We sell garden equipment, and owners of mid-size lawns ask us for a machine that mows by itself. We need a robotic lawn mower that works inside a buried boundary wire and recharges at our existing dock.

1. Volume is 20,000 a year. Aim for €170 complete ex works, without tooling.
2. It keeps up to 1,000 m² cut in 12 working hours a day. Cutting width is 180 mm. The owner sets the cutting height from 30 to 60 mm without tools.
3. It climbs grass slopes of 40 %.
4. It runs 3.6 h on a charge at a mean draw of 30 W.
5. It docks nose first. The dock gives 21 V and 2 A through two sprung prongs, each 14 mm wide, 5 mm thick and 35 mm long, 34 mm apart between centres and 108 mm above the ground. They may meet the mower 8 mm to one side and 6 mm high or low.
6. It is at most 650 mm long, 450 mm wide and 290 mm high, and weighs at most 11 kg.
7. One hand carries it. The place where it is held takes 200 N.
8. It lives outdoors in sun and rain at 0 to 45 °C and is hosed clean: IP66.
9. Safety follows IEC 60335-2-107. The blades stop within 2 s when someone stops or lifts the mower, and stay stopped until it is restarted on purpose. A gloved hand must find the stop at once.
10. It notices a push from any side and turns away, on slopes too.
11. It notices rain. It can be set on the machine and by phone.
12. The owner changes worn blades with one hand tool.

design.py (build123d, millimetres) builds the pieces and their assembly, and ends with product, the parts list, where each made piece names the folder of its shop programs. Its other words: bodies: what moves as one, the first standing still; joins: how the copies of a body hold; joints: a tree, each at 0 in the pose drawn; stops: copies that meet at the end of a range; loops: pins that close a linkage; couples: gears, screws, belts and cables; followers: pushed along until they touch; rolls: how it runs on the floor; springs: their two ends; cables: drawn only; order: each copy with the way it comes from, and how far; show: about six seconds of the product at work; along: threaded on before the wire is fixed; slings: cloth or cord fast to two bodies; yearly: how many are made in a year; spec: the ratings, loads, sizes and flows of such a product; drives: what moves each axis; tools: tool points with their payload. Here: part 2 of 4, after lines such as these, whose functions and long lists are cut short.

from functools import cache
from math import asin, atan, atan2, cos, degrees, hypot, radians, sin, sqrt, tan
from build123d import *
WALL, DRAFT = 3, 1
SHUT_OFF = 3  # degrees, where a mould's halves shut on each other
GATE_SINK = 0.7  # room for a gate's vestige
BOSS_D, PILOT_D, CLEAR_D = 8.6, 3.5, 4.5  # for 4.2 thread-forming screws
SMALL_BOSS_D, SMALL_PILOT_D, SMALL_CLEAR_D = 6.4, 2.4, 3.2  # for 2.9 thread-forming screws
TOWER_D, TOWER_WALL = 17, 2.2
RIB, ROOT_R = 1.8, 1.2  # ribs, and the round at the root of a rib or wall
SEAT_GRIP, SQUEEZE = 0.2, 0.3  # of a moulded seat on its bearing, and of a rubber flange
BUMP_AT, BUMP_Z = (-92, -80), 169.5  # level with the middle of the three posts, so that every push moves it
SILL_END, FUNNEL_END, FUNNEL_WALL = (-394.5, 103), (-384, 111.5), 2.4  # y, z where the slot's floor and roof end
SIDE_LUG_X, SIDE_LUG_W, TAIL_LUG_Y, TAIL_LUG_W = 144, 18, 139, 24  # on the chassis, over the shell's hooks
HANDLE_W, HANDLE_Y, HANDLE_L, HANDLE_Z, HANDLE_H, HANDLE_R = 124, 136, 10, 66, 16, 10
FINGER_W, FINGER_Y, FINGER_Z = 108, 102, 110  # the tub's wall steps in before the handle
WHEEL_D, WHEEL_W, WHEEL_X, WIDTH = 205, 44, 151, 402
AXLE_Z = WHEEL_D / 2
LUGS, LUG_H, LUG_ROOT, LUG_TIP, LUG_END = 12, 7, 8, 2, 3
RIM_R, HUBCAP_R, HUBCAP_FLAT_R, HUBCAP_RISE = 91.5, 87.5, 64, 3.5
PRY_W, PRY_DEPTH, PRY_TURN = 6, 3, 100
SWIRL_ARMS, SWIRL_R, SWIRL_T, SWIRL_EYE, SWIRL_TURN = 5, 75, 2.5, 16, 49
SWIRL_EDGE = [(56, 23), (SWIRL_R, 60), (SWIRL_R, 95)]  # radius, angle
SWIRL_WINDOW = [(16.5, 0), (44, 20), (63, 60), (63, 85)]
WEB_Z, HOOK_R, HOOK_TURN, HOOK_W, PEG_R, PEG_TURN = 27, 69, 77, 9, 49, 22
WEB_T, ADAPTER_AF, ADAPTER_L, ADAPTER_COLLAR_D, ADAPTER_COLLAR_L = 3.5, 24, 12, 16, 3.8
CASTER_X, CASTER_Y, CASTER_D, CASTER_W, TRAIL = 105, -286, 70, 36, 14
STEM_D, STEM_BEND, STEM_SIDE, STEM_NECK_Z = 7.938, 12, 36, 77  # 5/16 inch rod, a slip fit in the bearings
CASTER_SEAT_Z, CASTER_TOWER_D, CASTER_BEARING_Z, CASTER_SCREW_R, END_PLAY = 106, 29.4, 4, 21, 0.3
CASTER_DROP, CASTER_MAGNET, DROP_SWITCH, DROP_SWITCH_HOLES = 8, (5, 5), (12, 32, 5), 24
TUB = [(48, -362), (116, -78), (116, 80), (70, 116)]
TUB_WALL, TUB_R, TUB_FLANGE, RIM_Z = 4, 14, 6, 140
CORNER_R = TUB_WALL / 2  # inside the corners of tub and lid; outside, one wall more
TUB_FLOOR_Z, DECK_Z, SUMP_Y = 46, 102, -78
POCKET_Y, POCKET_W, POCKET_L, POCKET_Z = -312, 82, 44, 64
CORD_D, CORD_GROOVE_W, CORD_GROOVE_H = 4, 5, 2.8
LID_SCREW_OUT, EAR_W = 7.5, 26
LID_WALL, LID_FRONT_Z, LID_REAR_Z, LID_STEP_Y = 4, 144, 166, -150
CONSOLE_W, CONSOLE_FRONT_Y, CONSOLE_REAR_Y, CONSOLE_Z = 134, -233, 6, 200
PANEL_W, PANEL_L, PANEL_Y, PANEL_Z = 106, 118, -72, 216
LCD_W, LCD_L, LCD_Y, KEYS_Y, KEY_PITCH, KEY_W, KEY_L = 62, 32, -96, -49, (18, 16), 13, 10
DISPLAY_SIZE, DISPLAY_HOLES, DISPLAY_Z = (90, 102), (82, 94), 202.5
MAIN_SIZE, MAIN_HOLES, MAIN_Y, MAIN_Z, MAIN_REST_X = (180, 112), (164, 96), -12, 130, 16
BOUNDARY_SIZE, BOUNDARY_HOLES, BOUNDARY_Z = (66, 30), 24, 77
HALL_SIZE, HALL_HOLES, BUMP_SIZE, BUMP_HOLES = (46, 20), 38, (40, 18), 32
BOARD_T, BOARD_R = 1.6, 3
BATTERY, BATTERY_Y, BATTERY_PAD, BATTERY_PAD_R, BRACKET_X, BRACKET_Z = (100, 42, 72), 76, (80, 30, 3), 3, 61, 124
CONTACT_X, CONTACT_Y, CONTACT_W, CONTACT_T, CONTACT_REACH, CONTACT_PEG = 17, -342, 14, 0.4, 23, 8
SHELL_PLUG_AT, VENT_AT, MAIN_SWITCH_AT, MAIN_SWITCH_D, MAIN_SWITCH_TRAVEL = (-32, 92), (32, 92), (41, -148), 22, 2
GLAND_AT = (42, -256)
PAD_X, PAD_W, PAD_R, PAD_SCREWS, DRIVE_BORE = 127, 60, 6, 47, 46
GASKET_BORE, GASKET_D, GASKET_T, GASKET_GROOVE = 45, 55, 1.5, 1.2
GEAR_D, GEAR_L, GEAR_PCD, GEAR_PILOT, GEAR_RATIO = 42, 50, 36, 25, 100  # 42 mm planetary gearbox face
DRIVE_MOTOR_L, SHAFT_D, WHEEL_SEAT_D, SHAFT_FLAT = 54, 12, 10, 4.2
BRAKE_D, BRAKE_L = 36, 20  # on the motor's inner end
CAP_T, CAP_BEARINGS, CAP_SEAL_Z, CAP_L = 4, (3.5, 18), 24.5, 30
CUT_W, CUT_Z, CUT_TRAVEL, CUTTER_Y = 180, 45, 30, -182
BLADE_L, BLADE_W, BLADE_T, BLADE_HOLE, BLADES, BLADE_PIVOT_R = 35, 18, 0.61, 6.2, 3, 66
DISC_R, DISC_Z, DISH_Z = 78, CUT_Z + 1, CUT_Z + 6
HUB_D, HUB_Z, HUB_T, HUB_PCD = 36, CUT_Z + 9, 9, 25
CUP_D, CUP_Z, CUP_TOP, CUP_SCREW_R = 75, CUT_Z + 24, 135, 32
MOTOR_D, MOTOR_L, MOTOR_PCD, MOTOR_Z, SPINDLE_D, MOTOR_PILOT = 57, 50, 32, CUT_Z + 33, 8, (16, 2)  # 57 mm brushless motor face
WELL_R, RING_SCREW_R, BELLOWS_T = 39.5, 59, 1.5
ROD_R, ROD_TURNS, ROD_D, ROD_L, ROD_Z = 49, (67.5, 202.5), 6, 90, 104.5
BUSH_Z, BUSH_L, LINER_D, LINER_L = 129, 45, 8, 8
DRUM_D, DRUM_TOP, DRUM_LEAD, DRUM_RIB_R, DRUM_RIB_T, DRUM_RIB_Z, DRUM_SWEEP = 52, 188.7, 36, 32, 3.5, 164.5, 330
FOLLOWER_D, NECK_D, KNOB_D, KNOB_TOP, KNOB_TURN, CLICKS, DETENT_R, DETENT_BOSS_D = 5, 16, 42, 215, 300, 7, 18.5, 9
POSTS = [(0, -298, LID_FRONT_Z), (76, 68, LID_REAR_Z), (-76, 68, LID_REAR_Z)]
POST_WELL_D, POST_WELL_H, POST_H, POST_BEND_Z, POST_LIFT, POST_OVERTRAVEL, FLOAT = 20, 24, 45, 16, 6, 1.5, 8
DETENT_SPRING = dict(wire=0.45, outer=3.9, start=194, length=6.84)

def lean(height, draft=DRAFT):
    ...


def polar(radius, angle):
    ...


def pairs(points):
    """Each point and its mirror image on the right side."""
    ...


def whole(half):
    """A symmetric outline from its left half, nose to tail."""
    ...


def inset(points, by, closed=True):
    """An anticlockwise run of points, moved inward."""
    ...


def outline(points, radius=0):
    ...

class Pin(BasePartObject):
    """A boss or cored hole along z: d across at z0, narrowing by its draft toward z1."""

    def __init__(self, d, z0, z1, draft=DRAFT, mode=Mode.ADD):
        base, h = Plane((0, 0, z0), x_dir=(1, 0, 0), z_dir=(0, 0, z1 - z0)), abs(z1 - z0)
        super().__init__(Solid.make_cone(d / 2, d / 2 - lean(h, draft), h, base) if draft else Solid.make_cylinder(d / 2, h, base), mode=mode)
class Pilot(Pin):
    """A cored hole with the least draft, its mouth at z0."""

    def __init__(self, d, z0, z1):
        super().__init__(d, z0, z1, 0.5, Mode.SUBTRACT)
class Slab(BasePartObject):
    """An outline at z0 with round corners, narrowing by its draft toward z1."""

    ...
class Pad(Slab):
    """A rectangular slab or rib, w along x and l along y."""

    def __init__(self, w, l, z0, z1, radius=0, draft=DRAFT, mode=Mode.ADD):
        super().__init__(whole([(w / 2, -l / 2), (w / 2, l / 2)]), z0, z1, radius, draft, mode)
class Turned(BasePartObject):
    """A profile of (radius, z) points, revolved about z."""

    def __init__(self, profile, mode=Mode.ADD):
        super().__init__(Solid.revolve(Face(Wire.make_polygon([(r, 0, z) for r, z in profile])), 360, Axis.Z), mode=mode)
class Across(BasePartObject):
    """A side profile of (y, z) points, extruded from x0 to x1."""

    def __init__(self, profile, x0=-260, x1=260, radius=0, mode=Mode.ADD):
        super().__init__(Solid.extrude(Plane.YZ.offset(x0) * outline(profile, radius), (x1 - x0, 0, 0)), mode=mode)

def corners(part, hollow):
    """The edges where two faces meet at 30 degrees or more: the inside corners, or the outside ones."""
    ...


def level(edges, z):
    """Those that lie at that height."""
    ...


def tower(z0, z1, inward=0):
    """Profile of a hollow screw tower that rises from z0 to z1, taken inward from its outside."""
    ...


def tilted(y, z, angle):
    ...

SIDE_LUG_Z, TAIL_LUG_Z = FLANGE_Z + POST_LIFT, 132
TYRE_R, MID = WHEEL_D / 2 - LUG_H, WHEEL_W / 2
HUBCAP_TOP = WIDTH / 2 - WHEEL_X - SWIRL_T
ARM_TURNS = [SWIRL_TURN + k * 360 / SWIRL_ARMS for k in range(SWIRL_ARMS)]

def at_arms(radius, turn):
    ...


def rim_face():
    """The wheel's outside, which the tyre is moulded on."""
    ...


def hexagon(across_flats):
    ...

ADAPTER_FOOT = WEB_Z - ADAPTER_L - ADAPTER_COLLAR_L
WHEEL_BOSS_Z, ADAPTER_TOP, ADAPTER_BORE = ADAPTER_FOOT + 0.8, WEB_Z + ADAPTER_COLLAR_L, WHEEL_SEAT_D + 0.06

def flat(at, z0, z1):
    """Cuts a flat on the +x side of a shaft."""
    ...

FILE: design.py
@cache
def make_tyre():
    lug = [(-2, -LUG_ROOT / 2 - 0.5), (LUG_H - 0.03, -LUG_TIP / 2), (LUG_H - 0.03, LUG_TIP / 2), (-2, LUG_ROOT / 2 + 0.5)]
    with BuildPart() as p:
        Turned([*rim_face(), (TYRE_R - 0.8, WHEEL_W), (TYRE_R - 0.3, WHEEL_W - 0.6), (TYRE_R, MID), (TYRE_R - 0.3, 0.6), (TYRE_R - 0.8, 0)])
        for start, end in ((0, WHEEL_W), (180 / LUGS, 0)):
            with PolarLocations(TYRE_R, LUGS, start):
                Slab(lug, MID, end)
        for side, way in ((0, 1), (WHEEL_W, -1)):  # the lugs' ends slope
            Turned([(TYRE_R - 0.8, side), (TYRE_R - 0.8, side - way), (WHEEL_D / 2 + 1, side - way), (WHEEL_D / 2 + 1, side + way * LUG_END)], Mode.SUBTRACT)
    return p.part


def hubcap_face(out=0):
    """Profile of all that lies under the hubcap's face."""
    return [(0, 20), (HUBCAP_R + 5, 20), (HUBCAP_R + 5, HUBCAP_TOP + out - HUBCAP_RISE * (HUBCAP_R + 5 - HUBCAP_FLAT_R) / (HUBCAP_R - HUBCAP_FLAT_R)), (HUBCAP_FLAT_R, HUBCAP_TOP + out), (0, HUBCAP_TOP + out)]


BARB, HUBCAP_CHAMFER = 0.7, 1.2  # the chamfer on its foot clears the wheel's round corner


def hook_windows():
    """The cores that form the hooks' barbs through the hubcap's face, with backs of 45 degrees that let go under a pull; the swirl covers their windows."""
    with BuildPart() as p:
        with Locations(*at_arms(HOOK_R + 3, HOOK_TURN)):
            Pad(2 + 2 * lean(23, SHUT_OFF), HOOK_W + 0.5 + 2 * lean(23, SHUT_OFF), WEB_Z + 23, WEB_Z, draft=SHUT_OFF)
        with Locations(*(place * Rot(0, 0, -90) for place in at_arms(HOOK_R, HOOK_TURN))):
            half = (HOOK_W + 0.5) / 2
            Across([(2, WEB_Z), (2 + BARB, WEB_Z - BARB), (4, WEB_Z - BARB), (4, WEB_Z)], -half, half)
    return p.part


def pry_notch():
    """For a screwdriver, in the hubcap's rim."""
    with BuildPart() as p:
        with PolarLocations(HUBCAP_R + 5 - PRY_DEPTH, 1, PRY_TURN):
            Pad(10 + 2 * lean(8, SHUT_OFF), PRY_W + 2 * lean(8, SHUT_OFF), HUBCAP_TOP, WEB_Z + WEB_T, draft=SHUT_OFF)
    return p.part


@cache
def make_hubcap():
    edge, foot, t = HUBCAP_TOP - HUBCAP_RISE, WEB_Z + WEB_T, 2.2
    root = HUBCAP_TOP - 1.5
    flare = 2 * lean(root - WEB_Z, SHUT_OFF)
    lead_in = [(1.6, WEB_Z - 3.6), (4, WEB_Z - 3.6), (4, WEB_Z - BARB), (2 + BARB, WEB_Z - BARB), (2 + BARB, WEB_Z - BARB - 0.5)]
    with BuildPart() as p:
        Turned([(0, HUBCAP_TOP), (HUBCAP_FLAT_R, HUBCAP_TOP), (HUBCAP_R - 0.8, edge), (HUBCAP_R, edge - 0.8), (HUBCAP_R + 0.2, foot + HUBCAP_CHAMFER), (HUBCAP_R + 0.2 - HUBCAP_CHAMFER, foot),
                (HUBCAP_R - 1.8, foot), (HUBCAP_R - t, edge - t), (HUBCAP_FLAT_R, HUBCAP_TOP - t), (0, HUBCAP_TOP - t)])
        fillet(corners(p.part, True), t / 2)
        for place in at_arms(HOOK_R, HOOK_TURN):
            with Locations(place * Rot(0, 0, -90)):
                with Locations((0, 1.7)):
                    Pad(HOOK_W + flare, 2.6 + flare, root, WEB_Z - 3.6, draft=SHUT_OFF)
                Across(lead_in, -HOOK_W, HOOK_W, mode=Mode.SUBTRACT)
        add([hook_windows(), pry_notch()], mode=Mode.SUBTRACT)
        with Locations(*at_arms(PEG_R, PEG_TURN)):
            Pin(3.1, HUBCAP_TOP + 1, HUBCAP_TOP - 3, 0, Mode.SUBTRACT)
    return p.part


@cache
def make_swirl():
    with BuildPart() as p:
        with BuildSketch(Plane.XY.offset(HUBCAP_TOP - 4)):
            with BuildLine():
                for arm in ARM_TURNS:
                    notch, heel, tip = (polar(r, arm + a) for r, a in SWIRL_EDGE)
                    RadiusArc(notch, heel, 160)
                    RadiusArc(heel, tip, -SWIRL_R)
                    Line(tip, polar(SWIRL_EDGE[0][0], arm + SWIRL_EDGE[0][1] + 360 / SWIRL_ARMS))
            make_face()
            for arm in ARM_TURNS:
                with BuildLine():
                    a, b, c, d = (polar(r, arm + turn) for r, turn in SWIRL_WINDOW)
                    RadiusArc(a, b, -120)
                    RadiusArc(b, c, 160)
                    RadiusArc(c, d, -SWIRL_WINDOW[2][0])
                    RadiusArc(d, a, 220)
                make_face(mode=Mode.SUBTRACT)
            fillet(vertices(), 1)
            Circle(SWIRL_EYE / 2, mode=Mode.SUBTRACT)
        extrude(amount=10, dir=(0, 0, 1))
        Turned(hubcap_face(SWIRL_T), Mode.INTERSECT)
        Turned(hubcap_face(), Mode.SUBTRACT)
        with Locations(*at_arms(PEG_R, PEG_TURN)):  # pegs that are welded into the hubcap
            Pin(3, HUBCAP_TOP, HUBCAP_TOP - 2.2, 0)
    return p.part


# ---------------------------------------------------------------- casters

CASTER_R, CASTER_HALF = CASTER_D / 2, CASTER_W / 2
CASTER_SCREWS = [polar(CASTER_SCREW_R, 90 + 120 * k) for k in range(3)]
CASTER_TONGUE = CASTER_R - WALL / 2


def caster_tread(under):
    """Half a caster wheel from its middle plane: a crowned tread with a round shoulder."""
    r, h = CASTER_R - under, CASTER_HALF - under
    with BuildPart() as p:
        with BuildSketch(Plane.XZ):
            with BuildLine():
                Polyline((r - 3, h), (0, h), (0, 0), (r, 0))
                RadiusArc((r, 0), (r - 3, h), -70)
            make_face()
            fillet(vertices().group_by(Axis.Y)[-1].sort_by(Axis.X)[-1], 6 - under)
        revolve(axis=Axis.Z)
    return p.part


def caster_dish():
    with BuildPart() as p:
        add(caster_tread(0))
        add(caster_tread(WALL), mode=Mode.SUBTRACT)
        Pin(27.6, CASTER_HALF - 1, 0, 0.5)
        Pin(27.6, CASTER_HALF - 1, CASTER_HALF + 1.5)
        Pin(22.5, CASTER_HALF + 1.5, CASTER_BEARING_Z + 7, 1.5, Mode.SUBTRACT)
        Pin(22 - SEAT_GRIP, CASTER_HALF, CASTER_BEARING_Z - END_PLAY / 2, 0, Mode.SUBTRACT)  # bearing 608
        Pin(22.3, CASTER_BEARING_Z + 7.2, CASTER_BEARING_Z + 6.5, 25, Mode.SUBTRACT)
        Pin(20, CASTER_BEARING_Z, 0, mode=Mode.SUBTRACT)
    return p.part


def make_caster_outer_half():
    with BuildPart() as p:
        add(caster_dish())
        with Locations(*CASTER_SCREWS):
            Pin(SMALL_BOSS_D + 0.3, CASTER_HALF - 1, 0, 0.5)
            Pilot(SMALL_PILOT_D, 0, CASTER_HALF - WALL)
        Turned([(CASTER_R - WALL + 0.1, 0), (CASTER_TONGUE - 0.25, 0), (CASTER_TONGUE - 0.3, -1.5), (CASTER_R - WALL + 0.15, -1.5)])
    return p.part


def make_caster_inner_half():
    with BuildPart() as p:
        add(caster_dish())
        with Locations(*CASTER_SCREWS):
            Pin(10.6, CASTER_HALF - 1, 0, 0.5)
            Pin(6.6, CASTER_HALF, WALL, 0.5, Mode.SUBTRACT)
            Pin(SMALL_CLEAR_D, 0, WALL, 0, Mode.SUBTRACT)
        Turned([(CASTER_R - WALL - 1, 0), (CASTER_TONGUE + 0.1, 0), (CASTER_TONGUE + 0.05, 1.7), (CASTER_R - WALL - 1, 1.7)], Mode.SUBTRACT)
    return p.part


WASHER_T, NUT_H, CROSS_PIN_D = 1.6, 9.2, 3  # M8
DROP_PIN_Z = RIM_Z + WASHER_T + CASTER_DROP + CROSS_PIN_D / 2
STEM_TOP, STEM_TIP = DROP_PIN_Z + CASTER_MAGNET[1] + 5, CASTER_BEARING_Z + 7 + WASHER_T + NUT_H + 1.2
STEM_PATH = [(0, 0, STEM_TOP), (0, 0, STEM_NECK_Z), (-STEM_SIDE, TRAIL, STEM_NECK_Z), (-STEM_SIDE, TRAIL, CASTER_R), (STEM_TIP, TRAIL, CASTER_R)]
STEM_PINS = [(0, 0, CASTER_SEAT_Z - WASHER_T - CROSS_PIN_D / 2), (-CASTER_BEARING_Z - 7 - WASHER_T - CROSS_PIN_D / 2, TRAIL, CASTER_R), (0, 0, DROP_PIN_Z)]
STEM_PIN_WAYS = [Vector(1, 0, 0), Vector(0, 1, 0), Vector(1, 0, 0)]
STEM_THREAD, STEM_CHAMFER, CROSS_HOLE_D, MAGNET_HOLE_D = 12, 0.5, CROSS_PIN_D - 0.03, CASTER_MAGNET[0] + 0.1
SPACER_D, SPACER_WALL = 11.112, 1.2
SWIVEL_SPACER_L, CASTER_SPACER_L = RIM_Z - CASTER_SEAT_Z - 14, 2 * CASTER_BEARING_Z


def make_swivel_spacer():
    return ring(SPACER_D - 2 * SPACER_WALL, SPACER_D, 0, SWIVEL_SPACER_L)


def make_caster_spacer():
    return ring(SPACER_D - 2 * SPACER_WALL, SPACER_D, 0, CASTER_SPACER_L)


def make_caster_stem():
    """It slides in its bearings, and drops to its upper cross pin when the nose leaves the ground."""
    with BuildPart() as p:
        with BuildLine():
            FilletPolyline(*STEM_PATH, radius=STEM_BEND)
        with BuildSketch(Plane.XY.offset(STEM_TOP)):
            Circle(STEM_D / 2)
        sweep()
        chamfer(faces().filter_by(GeomType.PLANE).edges(), STEM_CHAMFER)
        for at, way in zip(STEM_PINS, STEM_PIN_WAYS):
            with Locations(Plane(at, z_dir=way)):
                Pin(CROSS_HOLE_D, -6, 6, 0, Mode.SUBTRACT)
        r, floor = MAGNET_HOLE_D / 2, STEM_TOP - CASTER_MAGNET[1]
        Turned([(0, STEM_TOP), (r, STEM_TOP), (r, floor), (0, floor - lean(r, 31))], Mode.SUBTRACT)
    return p.part


# ---------------------------------------------------------------- chassis

def along_rim(edge, part, out=LID_SCREW_OUT):
    """A place outside the tub's left wall, so far along one of its edges, and the angle that points outward there."""
    corners = inset(whole(TUB), -out)
    (x0, y0), (x1, y1) = corners[edge], corners[(edge + 1) % len(corners)]
    return round(x0 + (x1 - x0) * part, 1), round(y0 + (y1 - y0) * part, 1), degrees(atan2(x0 - x1, y1 - y0))


def both_sides(x, y, angle):
    return [Location((x, y), angle), Location((-x, y), 180 - angle)]


LID_EARS = [place for at in ((-1, 0.71), (0, 0.13), (0, 0.5), (0, 0.86), (1, 0.14), (1, 0.8), (2, 0.5), (3, 0.24)) for place in both_sides(*along_rim(*at))]
LID_SCREWS = [(place.position.X, place.position.Y) for place in LID_EARS]
EAR = [(-4, -EAR_W / 2 - 2), (5.4, -4.5), (5.4, 4.5), (-4, EAR_W / 2 + 2)]
FLANGE_T, DECK_TOP, FLOOR_TOP = 5.5, DECK_Z + TUB_WALL, TUB_FLOOR_Z + TUB_WALL
MAIN_SCREWS = pairs([(MAIN_HOLES[0] / 2, MAIN_Y + way * MAIN_HOLES[1] / 2) for way in (-1, 1)])
MAIN_RESTS = [(way * MAIN_REST_X, MAIN_Y + way * MAIN_HOLES[1] / 2) for way in (-1, 1)]
BRACKET_SCREWS = pairs([(BRACKET_X, BATTERY_Y)])
TUB_TOWERS = [*((x, y, MAIN_Z, SMALL_BOSS_D, SMALL_PILOT_D) for x, y in MAIN_SCREWS), *((x, y, BRACKET_Z, BOSS_D, PILOT_D) for x, y in BRACKET_SCREWS)]
TOWER_BOSS = 15
BOUNDARY_SCREWS = pairs([(BOUNDARY_HOLES, POCKET_Y)])
RING_SCREWS = [polar(RING_SCREW_R, 45 * k) for k in range(8)]
RODS = [polar(ROD_R, turn) for turn in ROD_TURNS]  # the first, beside the follower pins, guides; the second stops the cup turning
CONTACTS = pairs([(CONTACT_X, CONTACT_Y)])
CUP_FLANGE_Z, ROD_BOSS_Z, YOKE_Z = CUP_TOP - WALL, BUSH_Z - CUT_TRAVEL / 2, BUSH_Z + BUSH_L + CUT_TRAVEL / 2
PAD_HOLES = pairs([(PAD_SCREWS / 2, way * PAD_SCREWS / 2) for way in (-1, 1)])
PAD_DEPTH, DIVIDER_Y, DIVIDER_TOP, RIM_NOSE_Y = 12.7, -382.5, FUNNEL_END[1] - 1, TUB[0][1] - TUB_FLANGE
OVER_DIVIDER = [(-420, DIVIDER_TOP), (RIM_NOSE_Y - lean(RIM_Z - FLANGE_T - DIVIDER_TOP, SHUT_OFF), DIVIDER_TOP), (RIM_NOSE_Y, RIM_Z - FLANGE_T), (RIM_NOSE_Y, RIM_Z), (-420, RIM_Z)]


def side_plane(side, x):
    """Across the axle on that side, z outward."""
    return Location(Plane((side * x, 0, AXLE_Z), x_dir=(0, side, 0), z_dir=(side, 0, 0)))


def rim(out, z0, z1, mode=Mode.ADD):
    """A plate with the tub's outline, so far outside its wall."""
    return Slab(inset(whole(TUB), -out), z0, z1, TUB_R + out, 0, mode)


@cache
def tub_body(under=0):
    with BuildPart() as p:
        Slab(inset(whole(TUB), under), RIM_Z, TUB_FLOOR_Z + under, TUB_R - under)
        Across([(-420, 0), (SUMP_Y + lean(DECK_Z, 2) + under, 0), (SUMP_Y + under, DECK_Z + under), (-420, DECK_Z + under)], radius=4 + under, mode=Mode.SUBTRACT)
        with Locations((0, POCKET_Y)):
            Pad(POCKET_W - 2 * under, POCKET_L - 2 * under, DECK_Z + under, POCKET_Z + under, 9 - under)
        with Locations((0, FINGER_Y + 20)):
            Pad(FINGER_W + 2 * under, 40 + 2 * under, TUB_FLOOR_Z, FINGER_Z + under, 6 + under, mode=Mode.SUBTRACT)
        fillet(corners(p.part, True), CORNER_R + under)
        fillet(corners(p.part, False).filter_by(lambda edge: (edge @ 0.5).Z < RIM_Z - 1), CORNER_R + TUB_WALL - under)
    return p.part


def drive_bore(side, depth=19):
    return side_plane(side, PAD_X) * Solid.make_cone(DRIVE_BORE / 2 - lean(depth), DRIVE_BORE / 2, depth, Plane((0, 0, -depth)))


HANDLE_TOP, RIM_TAIL_Y = HANDLE_Z + HANDLE_H, TUB[-1][1] + TUB_FLANGE
HANDLE_FACE = Plane(tilted(RIM_TAIL_Y - 1, HANDLE_TOP, -DRAFT))


def handle():
    """A grip for four fingers under the tail: a bar, cored from below, on two cheeks that run up to the rim."""
    wall_y, front, inner = TUB[-1][1] - WALL, HANDLE_Y - HANDLE_L, HANDLE_W - 2 * TUB_WALL
    with BuildPart() as p:
        with Locations((0, HANDLE_Y - 20)):
            Pad(HANDLE_W, 40, HANDLE_TOP, HANDLE_Z, HANDLE_R)
        with Locations((0, front - 20)):
            Pad(inner + 2 * lean(HANDLE_H), 40 + 2 * lean(HANDLE_H), HANDLE_Z, HANDLE_TOP, 2, mode=Mode.SUBTRACT)
        fillet(faces().sort_by(Axis.Z)[0].edges(), 1.2)
        with Locations((0, HANDLE_Y - HANDLE_L / 2)):
            Pad(inner - 2, 3, HANDLE_Z, HANDLE_TOP - WALL, 1.4, 0.5, Mode.SUBTRACT)
        fillet(level(corners(p.part, True), HANDLE_TOP - WALL), ROOT_R)
        split(bisect_by=Plane.XZ.offset(-wall_y), keep=Keep.BOTTOM)
        split(bisect_by=HANDLE_FACE, keep=Keep.BOTTOM)
        with Locations(*pairs([((HANDLE_W - TUB_WALL) / 2, (wall_y + RIM_TAIL_Y - 0.5) / 2)])):
            Pad(TUB_WALL + 2 * lean(RIM_Z - FLANGE_T - HANDLE_TOP, 0.6), RIM_TAIL_Y - 0.5 - wall_y, RIM_Z - FLANGE_T, HANDLE_TOP, draft=0.6)
    return p.part


def tail_lug():
    """A plate level with the rim, on two ribs; it tapers to the rear."""
    root = TUB[-1][1] - 2
    with BuildPart() as p:
        with Locations(Plane.XZ.shift_origin((0, 0, RIM_Z)).offset(-root)):
            Pad(TAIL_LUG_W, 2 * (RIM_Z - TAIL_LUG_Z), 0, root - TAIL_LUG_Y, draft=0.6)
            with Locations((0, -8)):
                Pad(TAIL_LUG_W - 6, 9, root - TAIL_LUG_Y, 0, draft=0.6, mode=Mode.SUBTRACT)
        split(bisect_by=Plane.XY.offset(RIM_Z), keep=Keep.BOTTOM)
    return p.part


def floor_fittings():
    """Towers for the main board and the battery bracket, battery cradle, floor ribs and motor saddles, all with round roots."""
    with BuildPart() as p:
        Pad(2 * PAD_X, 2 * PAD_X, TUB_FLOOR_Z, FLOOR_TOP, draft=0)
        for x, y, top, *_ in TUB_TOWERS:
            with Locations((x, y)):
                Turned(tower(TUB_FLOOR_Z, top - TOWER_BOSS + 2))
        with Locations(*MAIN_RESTS):  # behind the board's plugs
            Turned(tower(TUB_FLOOR_Z, MAIN_Z))
        with Locations((0, BATTERY_Y)):
            with GridLocations(0, BATTERY[1] + 3.4, 1, 2):
                Pad(BATTERY[0] - 10, 3, FLOOR_TOP, FLOOR_TOP + 14)
            with GridLocations(BATTERY[0] + 3.4, 0, 2, 1):
                Pad(3, BATTERY[1] - 12, FLOOR_TOP, FLOOR_TOP + 14)
        with Locations((0, MAIN_Y)):
            with GridLocations(0, MAIN_HOLES[1], 1, 2):
                Pad(MAIN_HOLES[0], 2.6, FLOOR_TOP, FLOOR_TOP + 14)
        with Locations(*pairs([(50, 0)])):
            Pad(3.2, 64, FLOOR_TOP, AXLE_Z - GEAR_D / 2 - 0.3, draft=0.5)
        fillet(level(corners(p.part, True), FLOOR_TOP), ROOT_R)
        split(bisect_by=Plane.XY.offset(FLOOR_TOP), keep=Keep.TOP)
    return p.part


@cache
def make_tub():
    with BuildPart() as p:
        add(tub_body())
        # rim with its screw bosses
        rim(TUB_FLANGE, RIM_Z - FLANGE_T, RIM_Z)
        fillet(corners(p.part, True), CORNER_R)
        with Locations(*LID_EARS):
            Slab(EAR, RIM_Z - 4.5, RIM_Z, 1, 0)
            Pin(BOSS_D + 0.6, RIM_Z, RIM_Z - 16)
            with Locations((-LID_SCREW_OUT / 2 - 1, 0)):
                Pad(LID_SCREW_OUT + 2, 3, RIM_Z - 1, RIM_Z - 16)
        # handle, and the lugs that the shell's hooks catch
        add([handle(), tail_lug()])
        root = CASTER_X + 11.5
        with Locations(*both_sides((root + SIDE_LUG_X) / 2, CASTER_Y, 0)):
            Pad(SIDE_LUG_X - root, SIDE_LUG_W, RIM_Z, RIM_Z - 3.5)
            with GridLocations(0, SIDE_LUG_W - 3, 1, 2):
                Pad(SIDE_LUG_X - root - 0.2, 2.8, RIM_Z - 3.5, SIDE_LUG_Z)
        # caster arms and towers
        for side in (1, -1):
            with Locations((side * CASTER_X, CASTER_Y)):
                Slab([(side * x, y) for x, y in ((0, -13), (0, 13), (-38, 26), (-48, -26))], RIM_Z, RIM_Z - 3.5, draft=0)
                for x, y in ((-37, 22), (-47, -22)):
                    with Locations(Location((side * (x - 4) / 2, y * 0.75), degrees(atan(y / 2 / (side * (x + 4)))))):
                        Pad(hypot(x + 4, y / 2) + 4, 3.4, RIM_Z - 1, CASTER_SEAT_Z + 2, draft=0.5)
                Pin(CASTER_TOWER_D, RIM_Z, CASTER_SEAT_Z, 0.5)
        # pads for the wheel drives
        for side in (1, -1):
            with Locations(side_plane(side, PAD_X)):
                Pin(DRIVE_BORE + 7.5, -14, 0)
                with Locations(*PAD_HOLES):
                    Pin(BOSS_D + 0.5, -14, 0)
                with PolarLocations(27.5, 4, 45):
                    Pad(7, 2.6, -14, 0, draft=0.5)
        # divider between the charging contacts
        with Locations((0, (DIVIDER_Y + TUB[0][1] + 3) / 2)):
            Pad(3.4, TUB[0][1] + 3 - DIVIDER_Y, RIM_Z - 1, DECK_Z + 2, draft=0.5)
        # round roots up the divider and the arms' webs
        roots = corners(p.part, True).filter_by_position(Axis.Z, CASTER_SEAT_Z + 10, RIM_Z - 16).filter_by_position(Axis.Y, TUB[0][1] - WALL, CASTER_Y + 30)
        fillet(roots.filter_by(lambda edge: edge.length > 20), ROOT_R)
        Across(OVER_DIVIDER, -5, 5, mode=Mode.SUBTRACT)
        add(tub_body(TUB_WALL), mode=Mode.SUBTRACT)
        add(cord_groove(), mode=Mode.SUBTRACT)
        with Locations(*LID_SCREWS):
            Pilot(PILOT_D, RIM_Z, RIM_Z - 16)
        with Locations(*pairs([(CASTER_X, CASTER_Y)])):  # bearings 608
            Pin(20.3, RIM_Z, CASTER_SEAT_Z, 0.5, Mode.SUBTRACT)
            for z0, z1 in ((RIM_Z, RIM_Z - 7 - END_PLAY), (CASTER_SEAT_Z, CASTER_SEAT_Z + 7)):
                Pin(22 - SEAT_GRIP, z0, z1, 0, Mode.SUBTRACT)
                Pin(23, z0, z0 + (z1 - z0) / 10, 45, Mode.SUBTRACT)
        for side in (1, -1):
            add(drive_bore(side), mode=Mode.SUBTRACT)
            with Locations(side_plane(side, PAD_X)):
                with Locations(*PAD_HOLES):
                    Pilot(PILOT_D, 0, -PAD_DEPTH)
        # cutter well with its guide rods' bosses
        with Locations((0, CUTTER_Y)):
            Pin(2 * WELL_R + 4.4, DECK_TOP, DECK_TOP + 6)
            with Locations(*RODS):
                Pin(ROD_D + 5.6, DECK_TOP, ROD_BOSS_Z)
                Pin(ROD_D + 0.1, ROD_BOSS_Z, ROD_Z, 0, Mode.SUBTRACT)
                Pin(ROD_D + 1.3, ROD_BOSS_Z, ROD_BOSS_Z - 0.7, 45, Mode.SUBTRACT)
            with PolarLocations(WELL_R + 17, len(RING_SCREWS)):
                Pad(31, 2.6, DECK_TOP, DECK_TOP + 5)
            with Locations(*RING_SCREWS):
                Pin(BOSS_D, DECK_TOP, DECK_Z + 16)
                Pilot(PILOT_D, DECK_Z, DECK_Z + 13.5)
            with Locations(*pairs([(RING_SCREW_R + 4, 0)])):  # keep the harness off the cup
                Pad(2.8, 24, DECK_TOP, CUP_FLANGE_Z, draft=0.5)
            Pin(2 * WELL_R, DECK_TOP + 6, DECK_Z, mode=Mode.SUBTRACT)
        # the floor's fittings, their towers cored from below
        add(floor_fittings())
        for x, y, top, boss, pilot in TUB_TOWERS:
            with Locations((x, y)):
                Turned(tower(TUB_FLOOR_Z, top - TOWER_BOSS + 2, TOWER_WALL + 0.3), Mode.SUBTRACT)
                Pin(boss + 0.3, top - TOWER_BOSS + 2, top)
                Pilot(pilot, top, top - TOWER_BOSS + 1.3)
        with Locations(*MAIN_RESTS):
            Turned(tower(TUB_FLOOR_Z, MAIN_Z, TOWER_WALL), Mode.SUBTRACT)
        # boundary board's bosses, contacts' studs and pegs
        with Locations(*BOUNDARY_SCREWS):
            Pin(SMALL_BOSS_D + 0.3, POCKET_Z + TUB_WALL, BOUNDARY_Z)
            Pilot(SMALL_PILOT_D, BOUNDARY_Z, POCKET_Z + TUB_WALL)
        for x, y in CONTACTS:
            with Locations((x, y)):
                Pin(SMALL_CLEAR_D, DECK_Z, DECK_TOP, 0, Mode.SUBTRACT)
                Pin(7.4, DECK_Z, DECK_Z + 1.15, 0, Mode.SUBTRACT)  # O-ring 4 x 1.5
            with Locations((x, y - CONTACT_PEG)):
                Pin(2.9, DECK_Z, DECK_Z - 1.5)
    return p.part


CORD_LINE = 1  # outside the tub's wall


def cord_groove():
    with BuildPart() as p:
        rim(CORD_LINE + CORD_GROOVE_W / 2, RIM_Z - CORD_GROOVE_H, RIM_Z)
        rim(CORD_LINE - CORD_GROOVE_W / 2, RIM_Z - CORD_GROOVE_H, RIM_Z, Mode.SUBTRACT)
        fillet(level(edges(), RIM_Z - CORD_GROOVE_H), ROOT_R)
    return p.part


def make_seal_cord():
    path = outline(inset(whole(TUB), -CORD_LINE), TUB_R + CORD_LINE).outer_wire()
    with BuildPart() as p:
        with BuildSketch(Plane(path @ 0, z_dir=path % 0)):
            Circle(CORD_D / 2)
        sweep(path=path)
    return p.part


CONSOLE_Y, CONSOLE_L = (CONSOLE_FRONT_Y + CONSOLE_REAR_Y) / 2, CONSOLE_REAR_Y - CONSOLE_FRONT_Y

KEYS = [(KEY_PITCH[0] * (i - 1.5), KEYS_Y + KEY_PITCH[1] * (j - 0.5)) for j in range(2) for i in range(4)]
DISPLAY_SCREWS = pairs([(DISPLAY_HOLES[0] / 2, PANEL_Y + way * DISPLAY_HOLES[1] / 2) for way in (-1, 1)])
HALL_SEATS, BUMP_SEAT_Z = [(x, y, z - POST_WELL_H - 6) for x, y, z in POSTS], LID_REAR_Z - LID_WALL - 6  # the boards' upper faces
YOKE_CAP_D, YOKE_TOP = ROD_D + 4.6, CONSOLE_Z - LID_WALL - 0.1
SIDE_ANGLE = along_rim(0, 0)[2]
ARM_AT = [place * Rot(0, 0, -90) for place in both_sides(CASTER_X, CASTER_Y, SIDE_ANGLE)]  # over each caster's stem, y outward
ARM_ROOT = TUB_FLANGE - Vector(CASTER_X - TUB[0][0], CASTER_Y - TUB[0][1]).dot(Vector(*polar(1, SIDE_ANGLE)))
ARM_Z, ARM_T = STEM_TOP + 1.5, 2.5
DROP_SWITCH_SCREWS = pairs([(DROP_SWITCH_HOLES / 2, 0)])
COLLAR_TOP, WINDOW_T, WINDOW_LAP, DETENT_BALL = CONSOLE_Z + 3, 2, 3, 4
KEYMAT_SIZE, KEYMAT_H, KEYMAT_FRAME, TACT_H = (4 * KEY_PITCH[0] + 3, 2 * KEY_PITCH[1] + 5), PANEL_Z - LID_WALL - DISPLAY_Z - BOARD_T, 2.4, 5
CLICK_TURNS = [KNOB_TURN * (k / (CLICKS - 1) - 0.5) for k in range(CLICKS)]


@cache
def lid_body(under=0):
    """The lid's raised parts: rear deck, console and display panel."""
    step_x = TUB[0][0] + (TUB[1][0] - TUB[0][0]) * (LID_STEP_Y - TUB[0][1]) / (TUB[1][1] - TUB[0][1])
    with BuildPart() as p:
        Slab(inset(whole([(step_x, LID_STEP_Y), *TUB[1:]]), 2.5 + under), RIM_Z, LID_REAR_Z - under, TUB_R - 2.5 - under, 2)
        with Locations((0, CONSOLE_Y)):
            Pad(CONSOLE_W - 2 * under, CONSOLE_L - 2 * under, RIM_Z, CONSOLE_Z - under, 14 - under, 1.5)
        with Locations((0, PANEL_Y)):
            Pad(PANEL_W - 2 * under, PANEL_L - 2 * under, CONSOLE_Z - 5, PANEL_Z - under, 8 - under, 2)
        fillet(corners(p.part, False).filter_by(lambda edge: (edge @ 0.5).Z > RIM_Z + 1), CORNER_R + LID_WALL - under)
        fillet(corners(p.part, True), CORNER_R + under)
    return p.part


def lid_mouth():
    """Rounds the underside where the console and the rear deck rise from the plate; it stops short of the lip."""
    with BuildPart() as p:
        add(lid_body(LID_WALL))
        rim(TUB_FLANGE, RIM_Z - 1, RIM_Z)
        fillet(corners(p.part, True), CORNER_R + LID_WALL)
        Slab(inset(whole(TUB), 2 * TUB_WALL + 1), RIM_Z - 1, RIM_Z + 8, TUB_R - 2 * TUB_WALL - 1, mode=Mode.INTERSECT)
    return p.part


def locating_lip():
    """It enters the tub before the guide rods and the drum's neck enter the lid."""
    outside, inside = TUB_WALL + 0.3, TUB_WALL + 2.3
    with BuildPart() as p:
        Slab(inset(whole(TUB), outside), RIM_Z, RIM_Z - 9, TUB_R - outside, 2)
        Slab(inset(whole(TUB), inside), RIM_Z - 9, RIM_Z, TUB_R - inside, 0.5, Mode.SUBTRACT)
    return p.part


def keymat_edge(width, z0, z1):
    """A band along the middle of the keymat's frame."""
    with BuildPart() as p:
        for way, mode in ((1, Mode.ADD), (-1, Mode.SUBTRACT)):
            Pad(*(side - KEYMAT_FRAME + way * width for side in KEYMAT_SIZE), z0, z1, 2 + way * width / 2, 0, mode)
    return p.part


def switch_arm():
    """Reaches from the lid's edge over a caster's stem, and carries the Hall switch that reads the stem's magnet."""
    root, top, tip, boss_z = ARM_ROOT + 1.5, ARM_Z + ARM_T, DROP_SWITCH[0] / 2 + 2, ARM_Z - 7.5
    with BuildPart() as p:
        with Locations(*pairs([(DROP_SWITCH_HOLES / 2, root / 2 - 1)])):
            Pad(2.4, -root + 2, ARM_Z, RIM_Z, draft=0.5)
        Across([(root - 1, RIM_Z + 4), (0, boss_z + 1), (0, ARM_Z), (root - 1, ARM_Z)], mode=Mode.INTERSECT)
        Across([(root - WALL, RIM_Z), (root, RIM_Z), (root + 0.4, ARM_Z), (tip, ARM_Z), (tip, top), (root - WALL + 0.4, top)], -20, 20)
        Pad(DROP_SWITCH[1] + 5, 90, RIM_Z, top, mode=Mode.INTERSECT)
        with Locations(*DROP_SWITCH_SCREWS):
            Pin(SMALL_BOSS_D + 0.3, ARM_Z, boss_z)
            Pilot(SMALL_PILOT_D, top, boss_z + 1.2)
    return p.part


@cache
def make_lid():
    with BuildPart() as p:
        rim(TUB_FLANGE, RIM_Z, LID_FRONT_Z)
        add(lid_body())
        fillet(corners(p.part, True), CORNER_R)
        with Locations(*LID_EARS):
            Slab(EAR, RIM_Z, LID_FRONT_Z, 1, 0)
        with Locations(*ARM_AT):
            add(switch_arm())
        add(lid_body(LID_WALL), mode=Mode.SUBTRACT)
        add(lid_mouth(), mode=Mode.SUBTRACT)
        add(locating_lip())
        with Locations(*LID_SCREWS):
            Pin(CLEAR_D, RIM_Z, LID_FRONT_Z, 0, Mode.SUBTRACT)
        # wells for the posts, columns for their caps and Hall boards
        for x, y, z in POSTS:
            with Locations((x, y, z)):
                Pin(POST_WELL_D + 5.6, -LID_WALL, -POST_WELL_H - 2.5)
                Pin(POST_WELL_D + 0.6, 0, -POST_WELL_H, mode=Mode.SUBTRACT)
                with GridLocations(HALL_HOLES, 0, 2, 1):
                    Pin(SMALL_BOSS_D + 0.3, -LID_WALL, -POST_WELL_H - 6, 0.5)
                    Pilot(SMALL_PILOT_D, 0, -14)
                    Pilot(SMALL_PILOT_D, -POST_WELL_H - 6, -16)
        with Locations(BUMP_AT):
            with GridLocations(0, BUMP_HOLES, 1, 2):
                Pin(SMALL_BOSS_D + 0.3, LID_REAR_Z - LID_WALL, BUMP_SEAT_Z)
                Pilot(SMALL_PILOT_D, BUMP_SEAT_Z, BUMP_SEAT_Z + 8.4)
        # height knob: collar, detent, scale and the sockets for the drum's yoke
        with Locations((0, CUTTER_Y)):
            Pin(NECK_D + 7.5, CONSOLE_Z - 1, COLLAR_TOP)
            with Locations((0, DETENT_R)):
                Pin(DETENT_BOSS_D, CONSOLE_Z - 1, YOKE_Z + WALL + 0.5)
                Pin(DETENT_BOSS_D, CONSOLE_Z - 1, COLLAR_TOP)
                Pilot(DETENT_BALL + 0.3, COLLAR_TOP, DETENT_SPRING["start"])
            Pin(NECK_D + 0.35, COLLAR_TOP, YOKE_TOP, 0, Mode.SUBTRACT)
            Pin(NECK_D + 2.5, YOKE_TOP, YOKE_TOP + 1.1, 45, Mode.SUBTRACT)
            Pin(NECK_D + 3.3, COLLAR_TOP, COLLAR_TOP - 2.6, 0, Mode.SUBTRACT)  # O-ring 16 x 2
            with Locations(*(Location(polar(KNOB_D / 2 + 5.5, turn - 90), turn - 90) for turn in CLICK_TURNS)):
                Pad(6, 1.2, CONSOLE_Z - 0.5, CONSOLE_Z, draft=0, mode=Mode.SUBTRACT)
            with Locations(*RODS):
                mouth = YOKE_Z + WALL + 0.3
                Pin(YOKE_CAP_D + 5.1, CONSOLE_Z - 1, mouth)
                Pin(YOKE_CAP_D + 0.35, mouth, CONSOLE_Z - LID_WALL, mode=Mode.SUBTRACT)
                Pin(YOKE_CAP_D + 2.3, mouth, mouth + 1.1, 45, Mode.SUBTRACT)
        # display window, keys and the board's bosses
        with Locations((0, LCD_Y)):
            Pad(LCD_W, LCD_L, PANEL_Z, PANEL_Z - LID_WALL, 2, mode=Mode.SUBTRACT)
            Pad(LCD_W + 2 * WINDOW_LAP + 0.4, LCD_L + 2 * WINDOW_LAP + 0.4, PANEL_Z, PANEL_Z - WINDOW_T, 3.2, mode=Mode.SUBTRACT)
            Pad(LCD_W + 2 * (WINDOW_LAP + GATE_SINK) + 0.4, 9, PANEL_Z, PANEL_Z - WINDOW_T, 0.5, mode=Mode.SUBTRACT)  # for the window's gate, either way round
        with Locations(*KEYS):
            Pad(KEY_W + 0.7, KEY_L + 0.7, PANEL_Z, PANEL_Z - LID_WALL, 2.4, mode=Mode.SUBTRACT)
        with Locations((0, KEYS_Y)):
            add(keymat_edge(1.6, PANEL_Z - LID_WALL, PANEL_Z - LID_WALL + 2.3), mode=Mode.SUBTRACT)
        with Locations(*DISPLAY_SCREWS):
            Pin(SMALL_BOSS_D + 0.3, PANEL_Z - LID_WALL, DISPLAY_Z + BOARD_T)
            Pilot(SMALL_PILOT_D, DISPLAY_Z, PANEL_Z - WALL)
        for at, top, d in ((VENT_AT, LID_REAR_Z, 12), (SHELL_PLUG_AT, LID_REAR_Z, 16), (MAIN_SWITCH_AT, CONSOLE_Z, MAIN_SWITCH_D), *((at, LID_FRONT_Z, 12) for at in pairs([GLAND_AT]))):  # M12, M16, M22
            with Locations(at):
                Pin(d + 0.3, top, top - LID_WALL, mode=Mode.SUBTRACT)
    return p.part


def make_window():
    with BuildPart() as p:
        Pad(LCD_W + 2 * WINDOW_LAP, LCD_L + 2 * WINDOW_LAP, WINDOW_T, 0, 3)
    return p.part


def make_keymat():
    w, l = KEYMAT_SIZE
    with BuildPart() as p:
        Pad(w + 0.4, l + 0.4, 0, KEYMAT_H, 3.4)
        Pad(w - 2 * KEYMAT_FRAME, l - 2 * KEYMAT_FRAME, 0, KEYMAT_H - 1.2, 1, mode=Mode.SUBTRACT)
        add(keymat_edge(2, KEYMAT_H, KEYMAT_H + 1.5))  # sealing tongue
        with Locations(*((x, y - KEYS_Y) for x, y in KEYS)):
            Pad(KEY_W, KEY_L, KEYMAT_H, KEYMAT_H + LID_WALL + 1.2, 2)
            Pin(4, KEYMAT_H - 1.2, TACT_H + 0.25)
    return p.part


def make_battery_bracket():
    w, l = 2 * BRACKET_X + 14, BATTERY[1] + 5.6
    with BuildPart() as p:
        Pad(w, 18, 0, WALL, 6, 0)
        Pad(BATTERY[0] - 16, l, 0, WALL, 2, 0)
        with GridLocations(0, l - 2.4, 1, 2):
            Pad(BATTERY[0] - 20, 2.4, 0, -8)
        with GridLocations(0, 14, 1, 2):
            Pad(w - 14, 2, WALL, WALL + 3)
        with GridLocations(2 * BRACKET_X, 0, 2, 1):
            Pin(CLEAR_D, 0, WALL, 0, Mode.SUBTRACT)
    return p.part


def make_battery_pad():
    """The bracket squeezes it by a third."""
    with BuildPart() as p:
        Pad(*BATTERY_PAD[:2], 0, BATTERY_PAD[2], BATTERY_PAD_R, 0)
    return p.part


CONTACT_TAIL, CONTACT_RISE, CONTACT_BEND = 6, 9, 2


def make_charging_contact():
    """Its stud at the origin. It bows up at 45 degrees into the slot's throat, where the dock's prong presses it down."""
    middle = -CONTACT_T / 2
    with BuildPart() as p:
        with BuildSketch(Plane.YZ):
            with BuildLine():
                FilletPolyline((CONTACT_TAIL, middle), *((-CONTACT_REACH - k * CONTACT_RISE, middle + k % 2 * CONTACT_RISE) for k in range(3)), radius=CONTACT_BEND + CONTACT_T / 2)
            trace(line_width=CONTACT_T)
        extrude(amount=CONTACT_W / 2, both=True)
        with Locations((0, 0), (0, -CONTACT_PEG)):
            Pin(SMALL_CLEAR_D, 1, -1, 0, Mode.SUBTRACT)
    return p.part


def board(size, holes):
    with BuildPart() as p:
        Pad(*size, 0, BOARD_T, BOARD_R, 0)
        with Locations(*holes):
            Pin(SMALL_CLEAR_D, 0, BOARD_T, 0, Mode.SUBTRACT)
    return p.part


MAIN_BOARD_HOLES = [(x, y - MAIN_Y) for x, y in MAIN_SCREWS]
DISPLAY_BOARD_HOLES = [(x, y - PANEL_Y) for x, y in DISPLAY_SCREWS]
BOUNDARY_BOARD_HOLES = pairs([(BOUNDARY_HOLES, 0)])
HALL_BOARD_HOLES = pairs([(HALL_HOLES / 2, 0)])
BUMP_BOARD_HOLES = pairs([(BUMP_HOLES / 2, 0)])


def make_main_board():
    return board(MAIN_SIZE, MAIN_BOARD_HOLES)


def make_display_board():
    return board(DISPLAY_SIZE, DISPLAY_BOARD_HOLES)


def make_boundary_board():
    return board(BOUNDARY_SIZE, BOUNDARY_BOARD_HOLES)


def make_hall_board():
    return board(HALL_SIZE, HALL_BOARD_HOLES)


def make_bump_board():
    return board(BUMP_SIZE, BUMP_BOARD_HOLES)


# ---------------------------------------------------------------- wheel drives: z outward

GEAR_SCREWS = [polar(GEAR_PCD / 2, 90 * k) for k in range(4)]
SHAFT_SHOULDER, SHAFT_SEAT_END, SHAFT_END = (WHEEL_X - PAD_X + z for z in (ADAPTER_FOOT, ADAPTER_TOP - 1.5, ADAPTER_TOP + 13))


def make_end_cap():
    first, second = CAP_BEARINGS
    with BuildPart() as p:
        with PolarLocations(20, 4, 45):
            Pad(16, 2.5, CAP_T, CAP_L - 6)
        Turned([(0, CAP_T), (27, CAP_T), (13, CAP_L - 6), (0, CAP_L - 6)], Mode.INTERSECT)
        Pad(PAD_W, PAD_W, 0, CAP_T, PAD_R)
        Pin(30.2, CAP_T, CAP_L, 0.7)
        fillet(corners(p.part, True), 1.2)
        with Locations(*GEAR_SCREWS):  # flat seats for the screws' heads
            Pin(5.7, CAP_T + 2, CAP_T, mode=Mode.SUBTRACT)
        Pin(22.2, CAP_L, 0, mode=Mode.SUBTRACT)
        Pin(GEAR_PILOT + 0.3, 0, first - 0.3, mode=Mode.SUBTRACT)
        for start in CAP_BEARINGS:
            Pin(24 - SEAT_GRIP, start, start + 6, 0, Mode.SUBTRACT)  # bearing 6901
        Pin(24 - SEAT_GRIP + 2 * lean(CAP_L - second - 6, 0.7), CAP_L, second + 6, 0.7, Mode.SUBTRACT)  # oil seal 12 x 24 x 5
        for mouth, way in ((first - 0.3, 1), (CAP_L, -1)):
            Pin(24.7, mouth, mouth + way / 2, 45, Mode.SUBTRACT)
        add(ring(GASKET_BORE - 1, GASKET_D + 1.6, 0, GASKET_GROOVE), mode=Mode.SUBTRACT)
        with Locations(*PAD_HOLES):
            Pin(CLEAR_D, CAP_T, 0, mode=Mode.SUBTRACT)
        with Locations(*GEAR_SCREWS):
            Pin(3.3, CAP_T, 0, mode=Mode.SUBTRACT)
            Pin(5.4, 0, 0.8, 0, Mode.SUBTRACT)  # O-ring 3 x 1
    return p.part


def make_drive_gasket():
    return ring(GASKET_BORE, GASKET_D, 0, GASKET_T)


def make_gearbox():
    r = GEAR_D / 2
    with BuildPart() as p:
        Turned([(4, -GEAR_L), (r, -GEAR_L), (r, -0.5), (r - 0.5, 0), (GEAR_PILOT / 2, 0), (GEAR_PILOT / 2, 2.5), (GEAR_PILOT / 2 - 0.5, 3), (SHAFT_D / 2 + 0.03, 3), (SHAFT_D / 2 + 0.03, -12), (17, -12), (17, 5 - GEAR_L), (4, 5 - GEAR_L)])
        with Locations(*GEAR_SCREWS):
            Pin(3, 0, -8, 0, Mode.SUBTRACT)
    return p.part


def make_gearbox_output():
    """Planet carriers and output shaft: 12 g6, a shoulder down to 10 with a flat, M8 at its end."""
    r, seat = (SHAFT_D - 0.02) / 2, (WHEEL_SEAT_D - 0.02) / 2
    with BuildPart() as p:
        Turned([(3.5, 5.1 - GEAR_L), (16.5, 5.1 - GEAR_L), (16.5, -12.05), (r, -12.05), (r, SHAFT_SHOULDER - 0.6), (r - 0.1, SHAFT_SHOULDER), (seat, SHAFT_SHOULDER), (seat, SHAFT_SEAT_END - 0.5), (seat - 0.5, SHAFT_SEAT_END),
                (4, SHAFT_SEAT_END), (4, SHAFT_END - 0.8), (3.2, SHAFT_END), (0, SHAFT_END), (0, 14 - GEAR_L), (3.5, 14 - GEAR_L)])
        flat(SHAFT_FLAT, SHAFT_SHOULDER, SHAFT_END)
    return p.part


def make_drive_motor():
    """Drawn in one with its spring-applied brake."""
    r, z0, z1 = GEAR_D / 2, -GEAR_L - DRIVE_MOTOR_L, -GEAR_L
    end = z0 - BRAKE_L
    with BuildPart() as p:
        Turned([(0, end), (BRAKE_D / 2, end), (BRAKE_D / 2, z0), (r - 1.5, z0), (r - 0.5, z0 + 1), (r - 0.5, z0 + 9), (r, z0 + 9), (r, z1), (2.53, z1), (2.53, z1 - 6), (10.5, z1 - 6), (10.5, z0 + 12), (2.53, z0 + 12), (2.53, end + 4), (0, end + 4)])
    return p.part


def make_drive_rotor():
    z0, z1 = -GEAR_L - DRIVE_MOTOR_L, -GEAR_L
    with BuildPart() as p:
        Pin(5, z0 - BRAKE_L + 4.5, z1 + 13, 0)
        Pin(20, z0 + 12.05, z1 - 6.05, 0)
    return p.part


# ---------------------------------------------------------------- cutter: on the spindle's axis

CUP_SCREWS = [polar(CUP_SCREW_R, 30 + 60 * k) for k in range(6)]
MOTOR_SCREWS = [polar(MOTOR_PCD / 2, 90 * k) for k in range(4)]
HUB_SCREWS = [polar(HUB_PCD / 2, 60 + 120 * k) for k in range(3)]
BLADE_TURNS = [k * 360 / BLADES for k in range(BLADES)]
BLADE_REACH = round(sqrt((CUT_W / 2) ** 2 - (BLADE_W / 2) ** 2) - BLADE_PIVOT_R, 1)
BLADE_BEVEL, BLADE_LAND, BLADE_CORNER = 20, 0.1, 0.5
FOLLOWER_Z = [DRUM_RIB_Z + way * (DRUM_RIB_T / 2 + FOLLOWER_D / 2 + play) for way, play in ((-1, 0.4), (1, 0.05))]
FOLLOWER_Y, FOLLOWER_L, CUP_POST_L, INSERT_D, INSERT_L = DRUM_D / 2 + 1.5, 20, 14, 5.6, 8
HUB_PILOT_D, HUB_PILOT_L, HUB_CHAMFER, HUB_BORE = 12, 3, 0.5, SPINDLE_D + 0.03
SEAL_Z, SET_SCREW_Z, SPINDLE_FLAT, SPINDLE_END, SPINDLE_TAP = MOTOR_Z - 7.5, HUB_Z + HUB_T / 2, 3.5, HUB_Z - HUB_PILOT_L, 9


def follower_bores(reach=70):
    return [Solid.make_cylinder(FOLLOWER_D / 2 - 0.02, reach - 30, Plane((0, 30, z), z_dir=(0, 1, 0))) for z in FOLLOWER_Z]


@cache
def make_motor_cup():
    r, floor, post_top = CUP_D / 2, MOTOR_Z - WALL, FOLLOWER_Z[1] + 5
    foot, bore, bush_top = r - lean(CUP_FLANGE_Z - CUP_Z, 0.7), MOTOR_PILOT[0] / 2, BUSH_Z + BUSH_L
    guide, steady = RODS
    with BuildPart() as p:
        # flange, the long bush with a liner in each end, the slotted eye, and the post for the follower pins
        Slab([(33, 15), (27, 54), (-12, 51), (-32, 22), (-57, -20), (-47, -30), (-20, -33)], CUP_FLANGE_Z, CUP_TOP, 6, 0)
        Pin(CUP_D + 6, CUP_FLANGE_Z, CUP_TOP, 0)
        Pin(CUP_D - 2 * WALL, CUP_FLANGE_Z, CUP_TOP, 0, Mode.SUBTRACT)
        with Locations(guide):
            Pin(LINER_D + 5.4, CUP_TOP, bush_top, 0.5)
            Pin(LINER_D + 5, CUP_FLANGE_Z, BUSH_Z)
            with Locations((-guide[0] / 2 + 1.5, 0)):
                Pad(5.6, 3.2, CUP_TOP, post_top - 1, draft=0.5)
            Pin(LINER_D, BUSH_Z, bush_top, 0, Mode.SUBTRACT)  # H7 seat of the plain bearings 6 x 8 x 8, reamed last and in line
            for mouth, way in ((BUSH_Z, 1), (bush_top, -1)):
                Pin(LINER_D + 0.7, mouth, mouth + way / 2, 45, Mode.SUBTRACT)
        with Locations(steady):
            Pin(ROD_D + 7, CUP_TOP, CUP_TOP + 4)
        for z in (CUP_TOP + 4, CUP_FLANGE_Z):
            with BuildSketch(Plane((*steady, z))):
                SlotCenterToCenter(1.2, ROD_D + 0.22 + 2 * lean(z - CUP_FLANGE_Z, 0.5), rotation=sum(ROD_TURNS) / 2 - 90)
        loft(ruled=True, mode=Mode.SUBTRACT)
        with Locations((0, r - WALL + 0.2 + CUP_POST_L / 2)):
            Pad(20, CUP_POST_L, CUP_TOP, post_top, 2, 0.5)
            Pad(14, CUP_POST_L - 5.8, post_top, CUP_TOP, 1, 0.5, Mode.SUBTRACT)
        add(follower_bores(), mode=Mode.SUBTRACT)
        # wall, floor with the O-ring's groove (43 x 2.5), and one bore for the motor's pilot and the lip seal (8 x 16 x 5)
        Turned([(r, CUP_FLANGE_Z), (r - WALL, CUP_FLANGE_Z), (foot - WALL + 0.05, CUP_Z + WALL), (26.6, CUP_Z + WALL), (26.5, MOTOR_Z), (24.7, MOTOR_Z), (24.7, MOTOR_Z - 1.9), (21.4, MOTOR_Z - 1.9), (21.4, MOTOR_Z),
                (bore + 0.4, MOTOR_Z), (bore, MOTOR_Z - 0.4), (bore, SEAL_Z), (5, SEAL_Z), (5, CUP_Z), (10.3, CUP_Z), (10.4, floor), (21.2, floor), (23.2, floor - 2), (23.3, CUP_Z), (foot, CUP_Z)])
        with Locations(*CUP_SCREWS):
            Pin(SMALL_BOSS_D, CUP_Z + WALL, CUP_Z + 12.5)
            Pilot(SMALL_PILOT_D, CUP_Z, CUP_Z + 10.5)
        with Locations(*MOTOR_SCREWS):
            Pin(5.3, MOTOR_Z, floor, 0, Mode.SUBTRACT)
    return p.part


def make_blade_motor():
    r, top, pilot, nose = MOTOR_D / 2, MOTOR_Z + MOTOR_L, MOTOR_PILOT[0] / 2 - 0.03, MOTOR_Z - MOTOR_PILOT[1]
    with BuildPart() as p:
        Turned([(4.03, nose), (pilot - 0.3, nose), (pilot, nose + 0.3), (pilot, MOTOR_Z), (r - 0.5, MOTOR_Z), (r, MOTOR_Z + 0.5), (r, top - 6), (r - 2, top - 4), (12, top - 4), (11, top), (0, top), (0, top - 3), (4.03, top - 3), (4.03, top - 11), (14, top - 11), (14, MOTOR_Z + 11), (4.03, MOTOR_Z + 11)])
        with Locations(*MOTOR_SCREWS):
            Pin(5, MOTOR_Z, MOTOR_Z + 9, 0, Mode.SUBTRACT)
    return p.part


def make_blade_rotor():
    r, top = SPINDLE_D / 2, MOTOR_Z + MOTOR_L
    with BuildPart() as p:
        Turned([(0, SPINDLE_END), (r - 0.5, SPINDLE_END), (r, SPINDLE_END + 0.5), (r, top - 4), (0, top - 4)])
        Pin(27, MOTOR_Z + 11.05, top - 11.05, 0)
        flat(SPINDLE_FLAT, SPINDLE_END, HUB_Z + HUB_T)
        Pin(4, SPINDLE_END, SPINDLE_END + SPINDLE_TAP, 0, Mode.SUBTRACT)
    return p.part


def make_disc_hub():
    r, pilot, c, bore = HUB_D / 2, HUB_PILOT_D / 2, HUB_CHAMFER, HUB_BORE / 2
    with BuildPart() as p:
        Turned([(bore, -HUB_PILOT_L), (pilot - c, -HUB_PILOT_L), (pilot, c - HUB_PILOT_L), (pilot, 0), (r - c, 0), (r, c), (r, HUB_T - c), (r - c, HUB_T), (bore + c, HUB_T), (bore, HUB_T - c)])
        with Locations(*HUB_SCREWS):
            Pin(4, 0, HUB_T, 0, Mode.SUBTRACT)
        with Locations(Plane((0, 0, HUB_T / 2), z_dir=(1, 0, 0))):
            Pin(4, 0, r, 0, Mode.SUBTRACT)
    return p.part


def make_blade_disc():
    with BuildPart() as p:
        Turned([(HUB_PILOT_D / 2 + 0.1, DISH_Z), (22, DISH_Z), (36, DISC_Z), (DISC_R - 1, DISC_Z), (DISC_R, DISC_Z + 1), (DISC_R + 0.1, DISC_Z + 7), (DISC_R - 2.4, DISC_Z + 7), (DISC_R - 2.6, DISC_Z + WALL), (36.5, DISC_Z + WALL), (22.5, HUB_Z), (HUB_PILOT_D / 2 + 0.1, HUB_Z)])
        with PolarLocations((DISC_R + 33) / 2, 2 * BLADES):
            Pad(DISC_R - 35, 2, DISC_Z + WALL - 0.2, DISC_Z + 6)
        with PolarLocations(BLADE_PIVOT_R, BLADES):
            Pin(12.6, DISC_Z + WALL, DISC_Z + INSERT_L + 0.5)
            Pin(INSERT_D, DISC_Z, DISC_Z + INSERT_L + 0.5, 0, Mode.SUBTRACT)  # heat-set insert M4, 6.3 over its knurl
        with Locations(*HUB_SCREWS):
            Pin(4.3, DISH_Z, HUB_Z, 0, Mode.SUBTRACT)
    return p.part


def make_blade():
    run = (BLADE_T - BLADE_LAND) / tan(radians(BLADE_BEVEL))
    with BuildPart() as p:
        Across([(-BLADE_W / 2, 0), (BLADE_W / 2, 0), (BLADE_W / 2, BLADE_LAND), (BLADE_W / 2 - run, BLADE_T), (run - BLADE_W / 2, BLADE_T), (-BLADE_W / 2, BLADE_LAND)], BLADE_REACH - BLADE_L, BLADE_REACH)
        with Locations((BLADE_REACH - BLADE_L / 2, 0)):
            Pad(BLADE_L, BLADE_W, 0, BLADE_T, BLADE_CORNER, 0, Mode.INTERSECT)
        Pin(BLADE_HOLE, 0, BLADE_T, 0, Mode.SUBTRACT)
    return p.part


BLADE_SCREW = dict(head=11, high=2.8, shoulder=6, length=6.5, key=3, socket=2)
BLADE_SCREW_NECK, BLADE_SCREW_THREAD, BLADE_SCREW_RELIEF_D = DISC_Z - CUT_Z, DISC_Z - CUT_Z + 1.4, 3.1


def blade_screw_blank():
    """Profile of the shoulder screw before its M4 thread is rolled; z = 0 is the face that the blade lies on."""
    head, high, shoulder, length, *_ = BLADE_SCREW.values()
    neck, core = BLADE_SCREW_NECK, 3.55 / 2
    return [(0, -high), (head / 2 - 1.5, -high), (head / 2, 1.2 - high), (head / 2, 0), (shoulder / 2, 0), (shoulder / 2, neck), (core, neck), (core, neck + length), (0, neck + length)]


def make_blade_screw():
    with BuildPart() as p:
        Turned(blade_screw_blank())
        Pin(4, BLADE_SCREW_THREAD, BLADE_SCREW_NECK + BLADE_SCREW["length"], 0)
        add(ring(BLADE_SCREW_RELIEF_D, 5, BLADE_SCREW_NECK, BLADE_SCREW_THREAD), mode=Mode.SUBTRACT)
        Slab(hexagon(BLADE_SCREW["key"]), -BLADE_SCREW["high"], BLADE_SCREW["socket"] - BLADE_SCREW["high"], draft=0, mode=Mode.SUBTRACT)
    return p.part
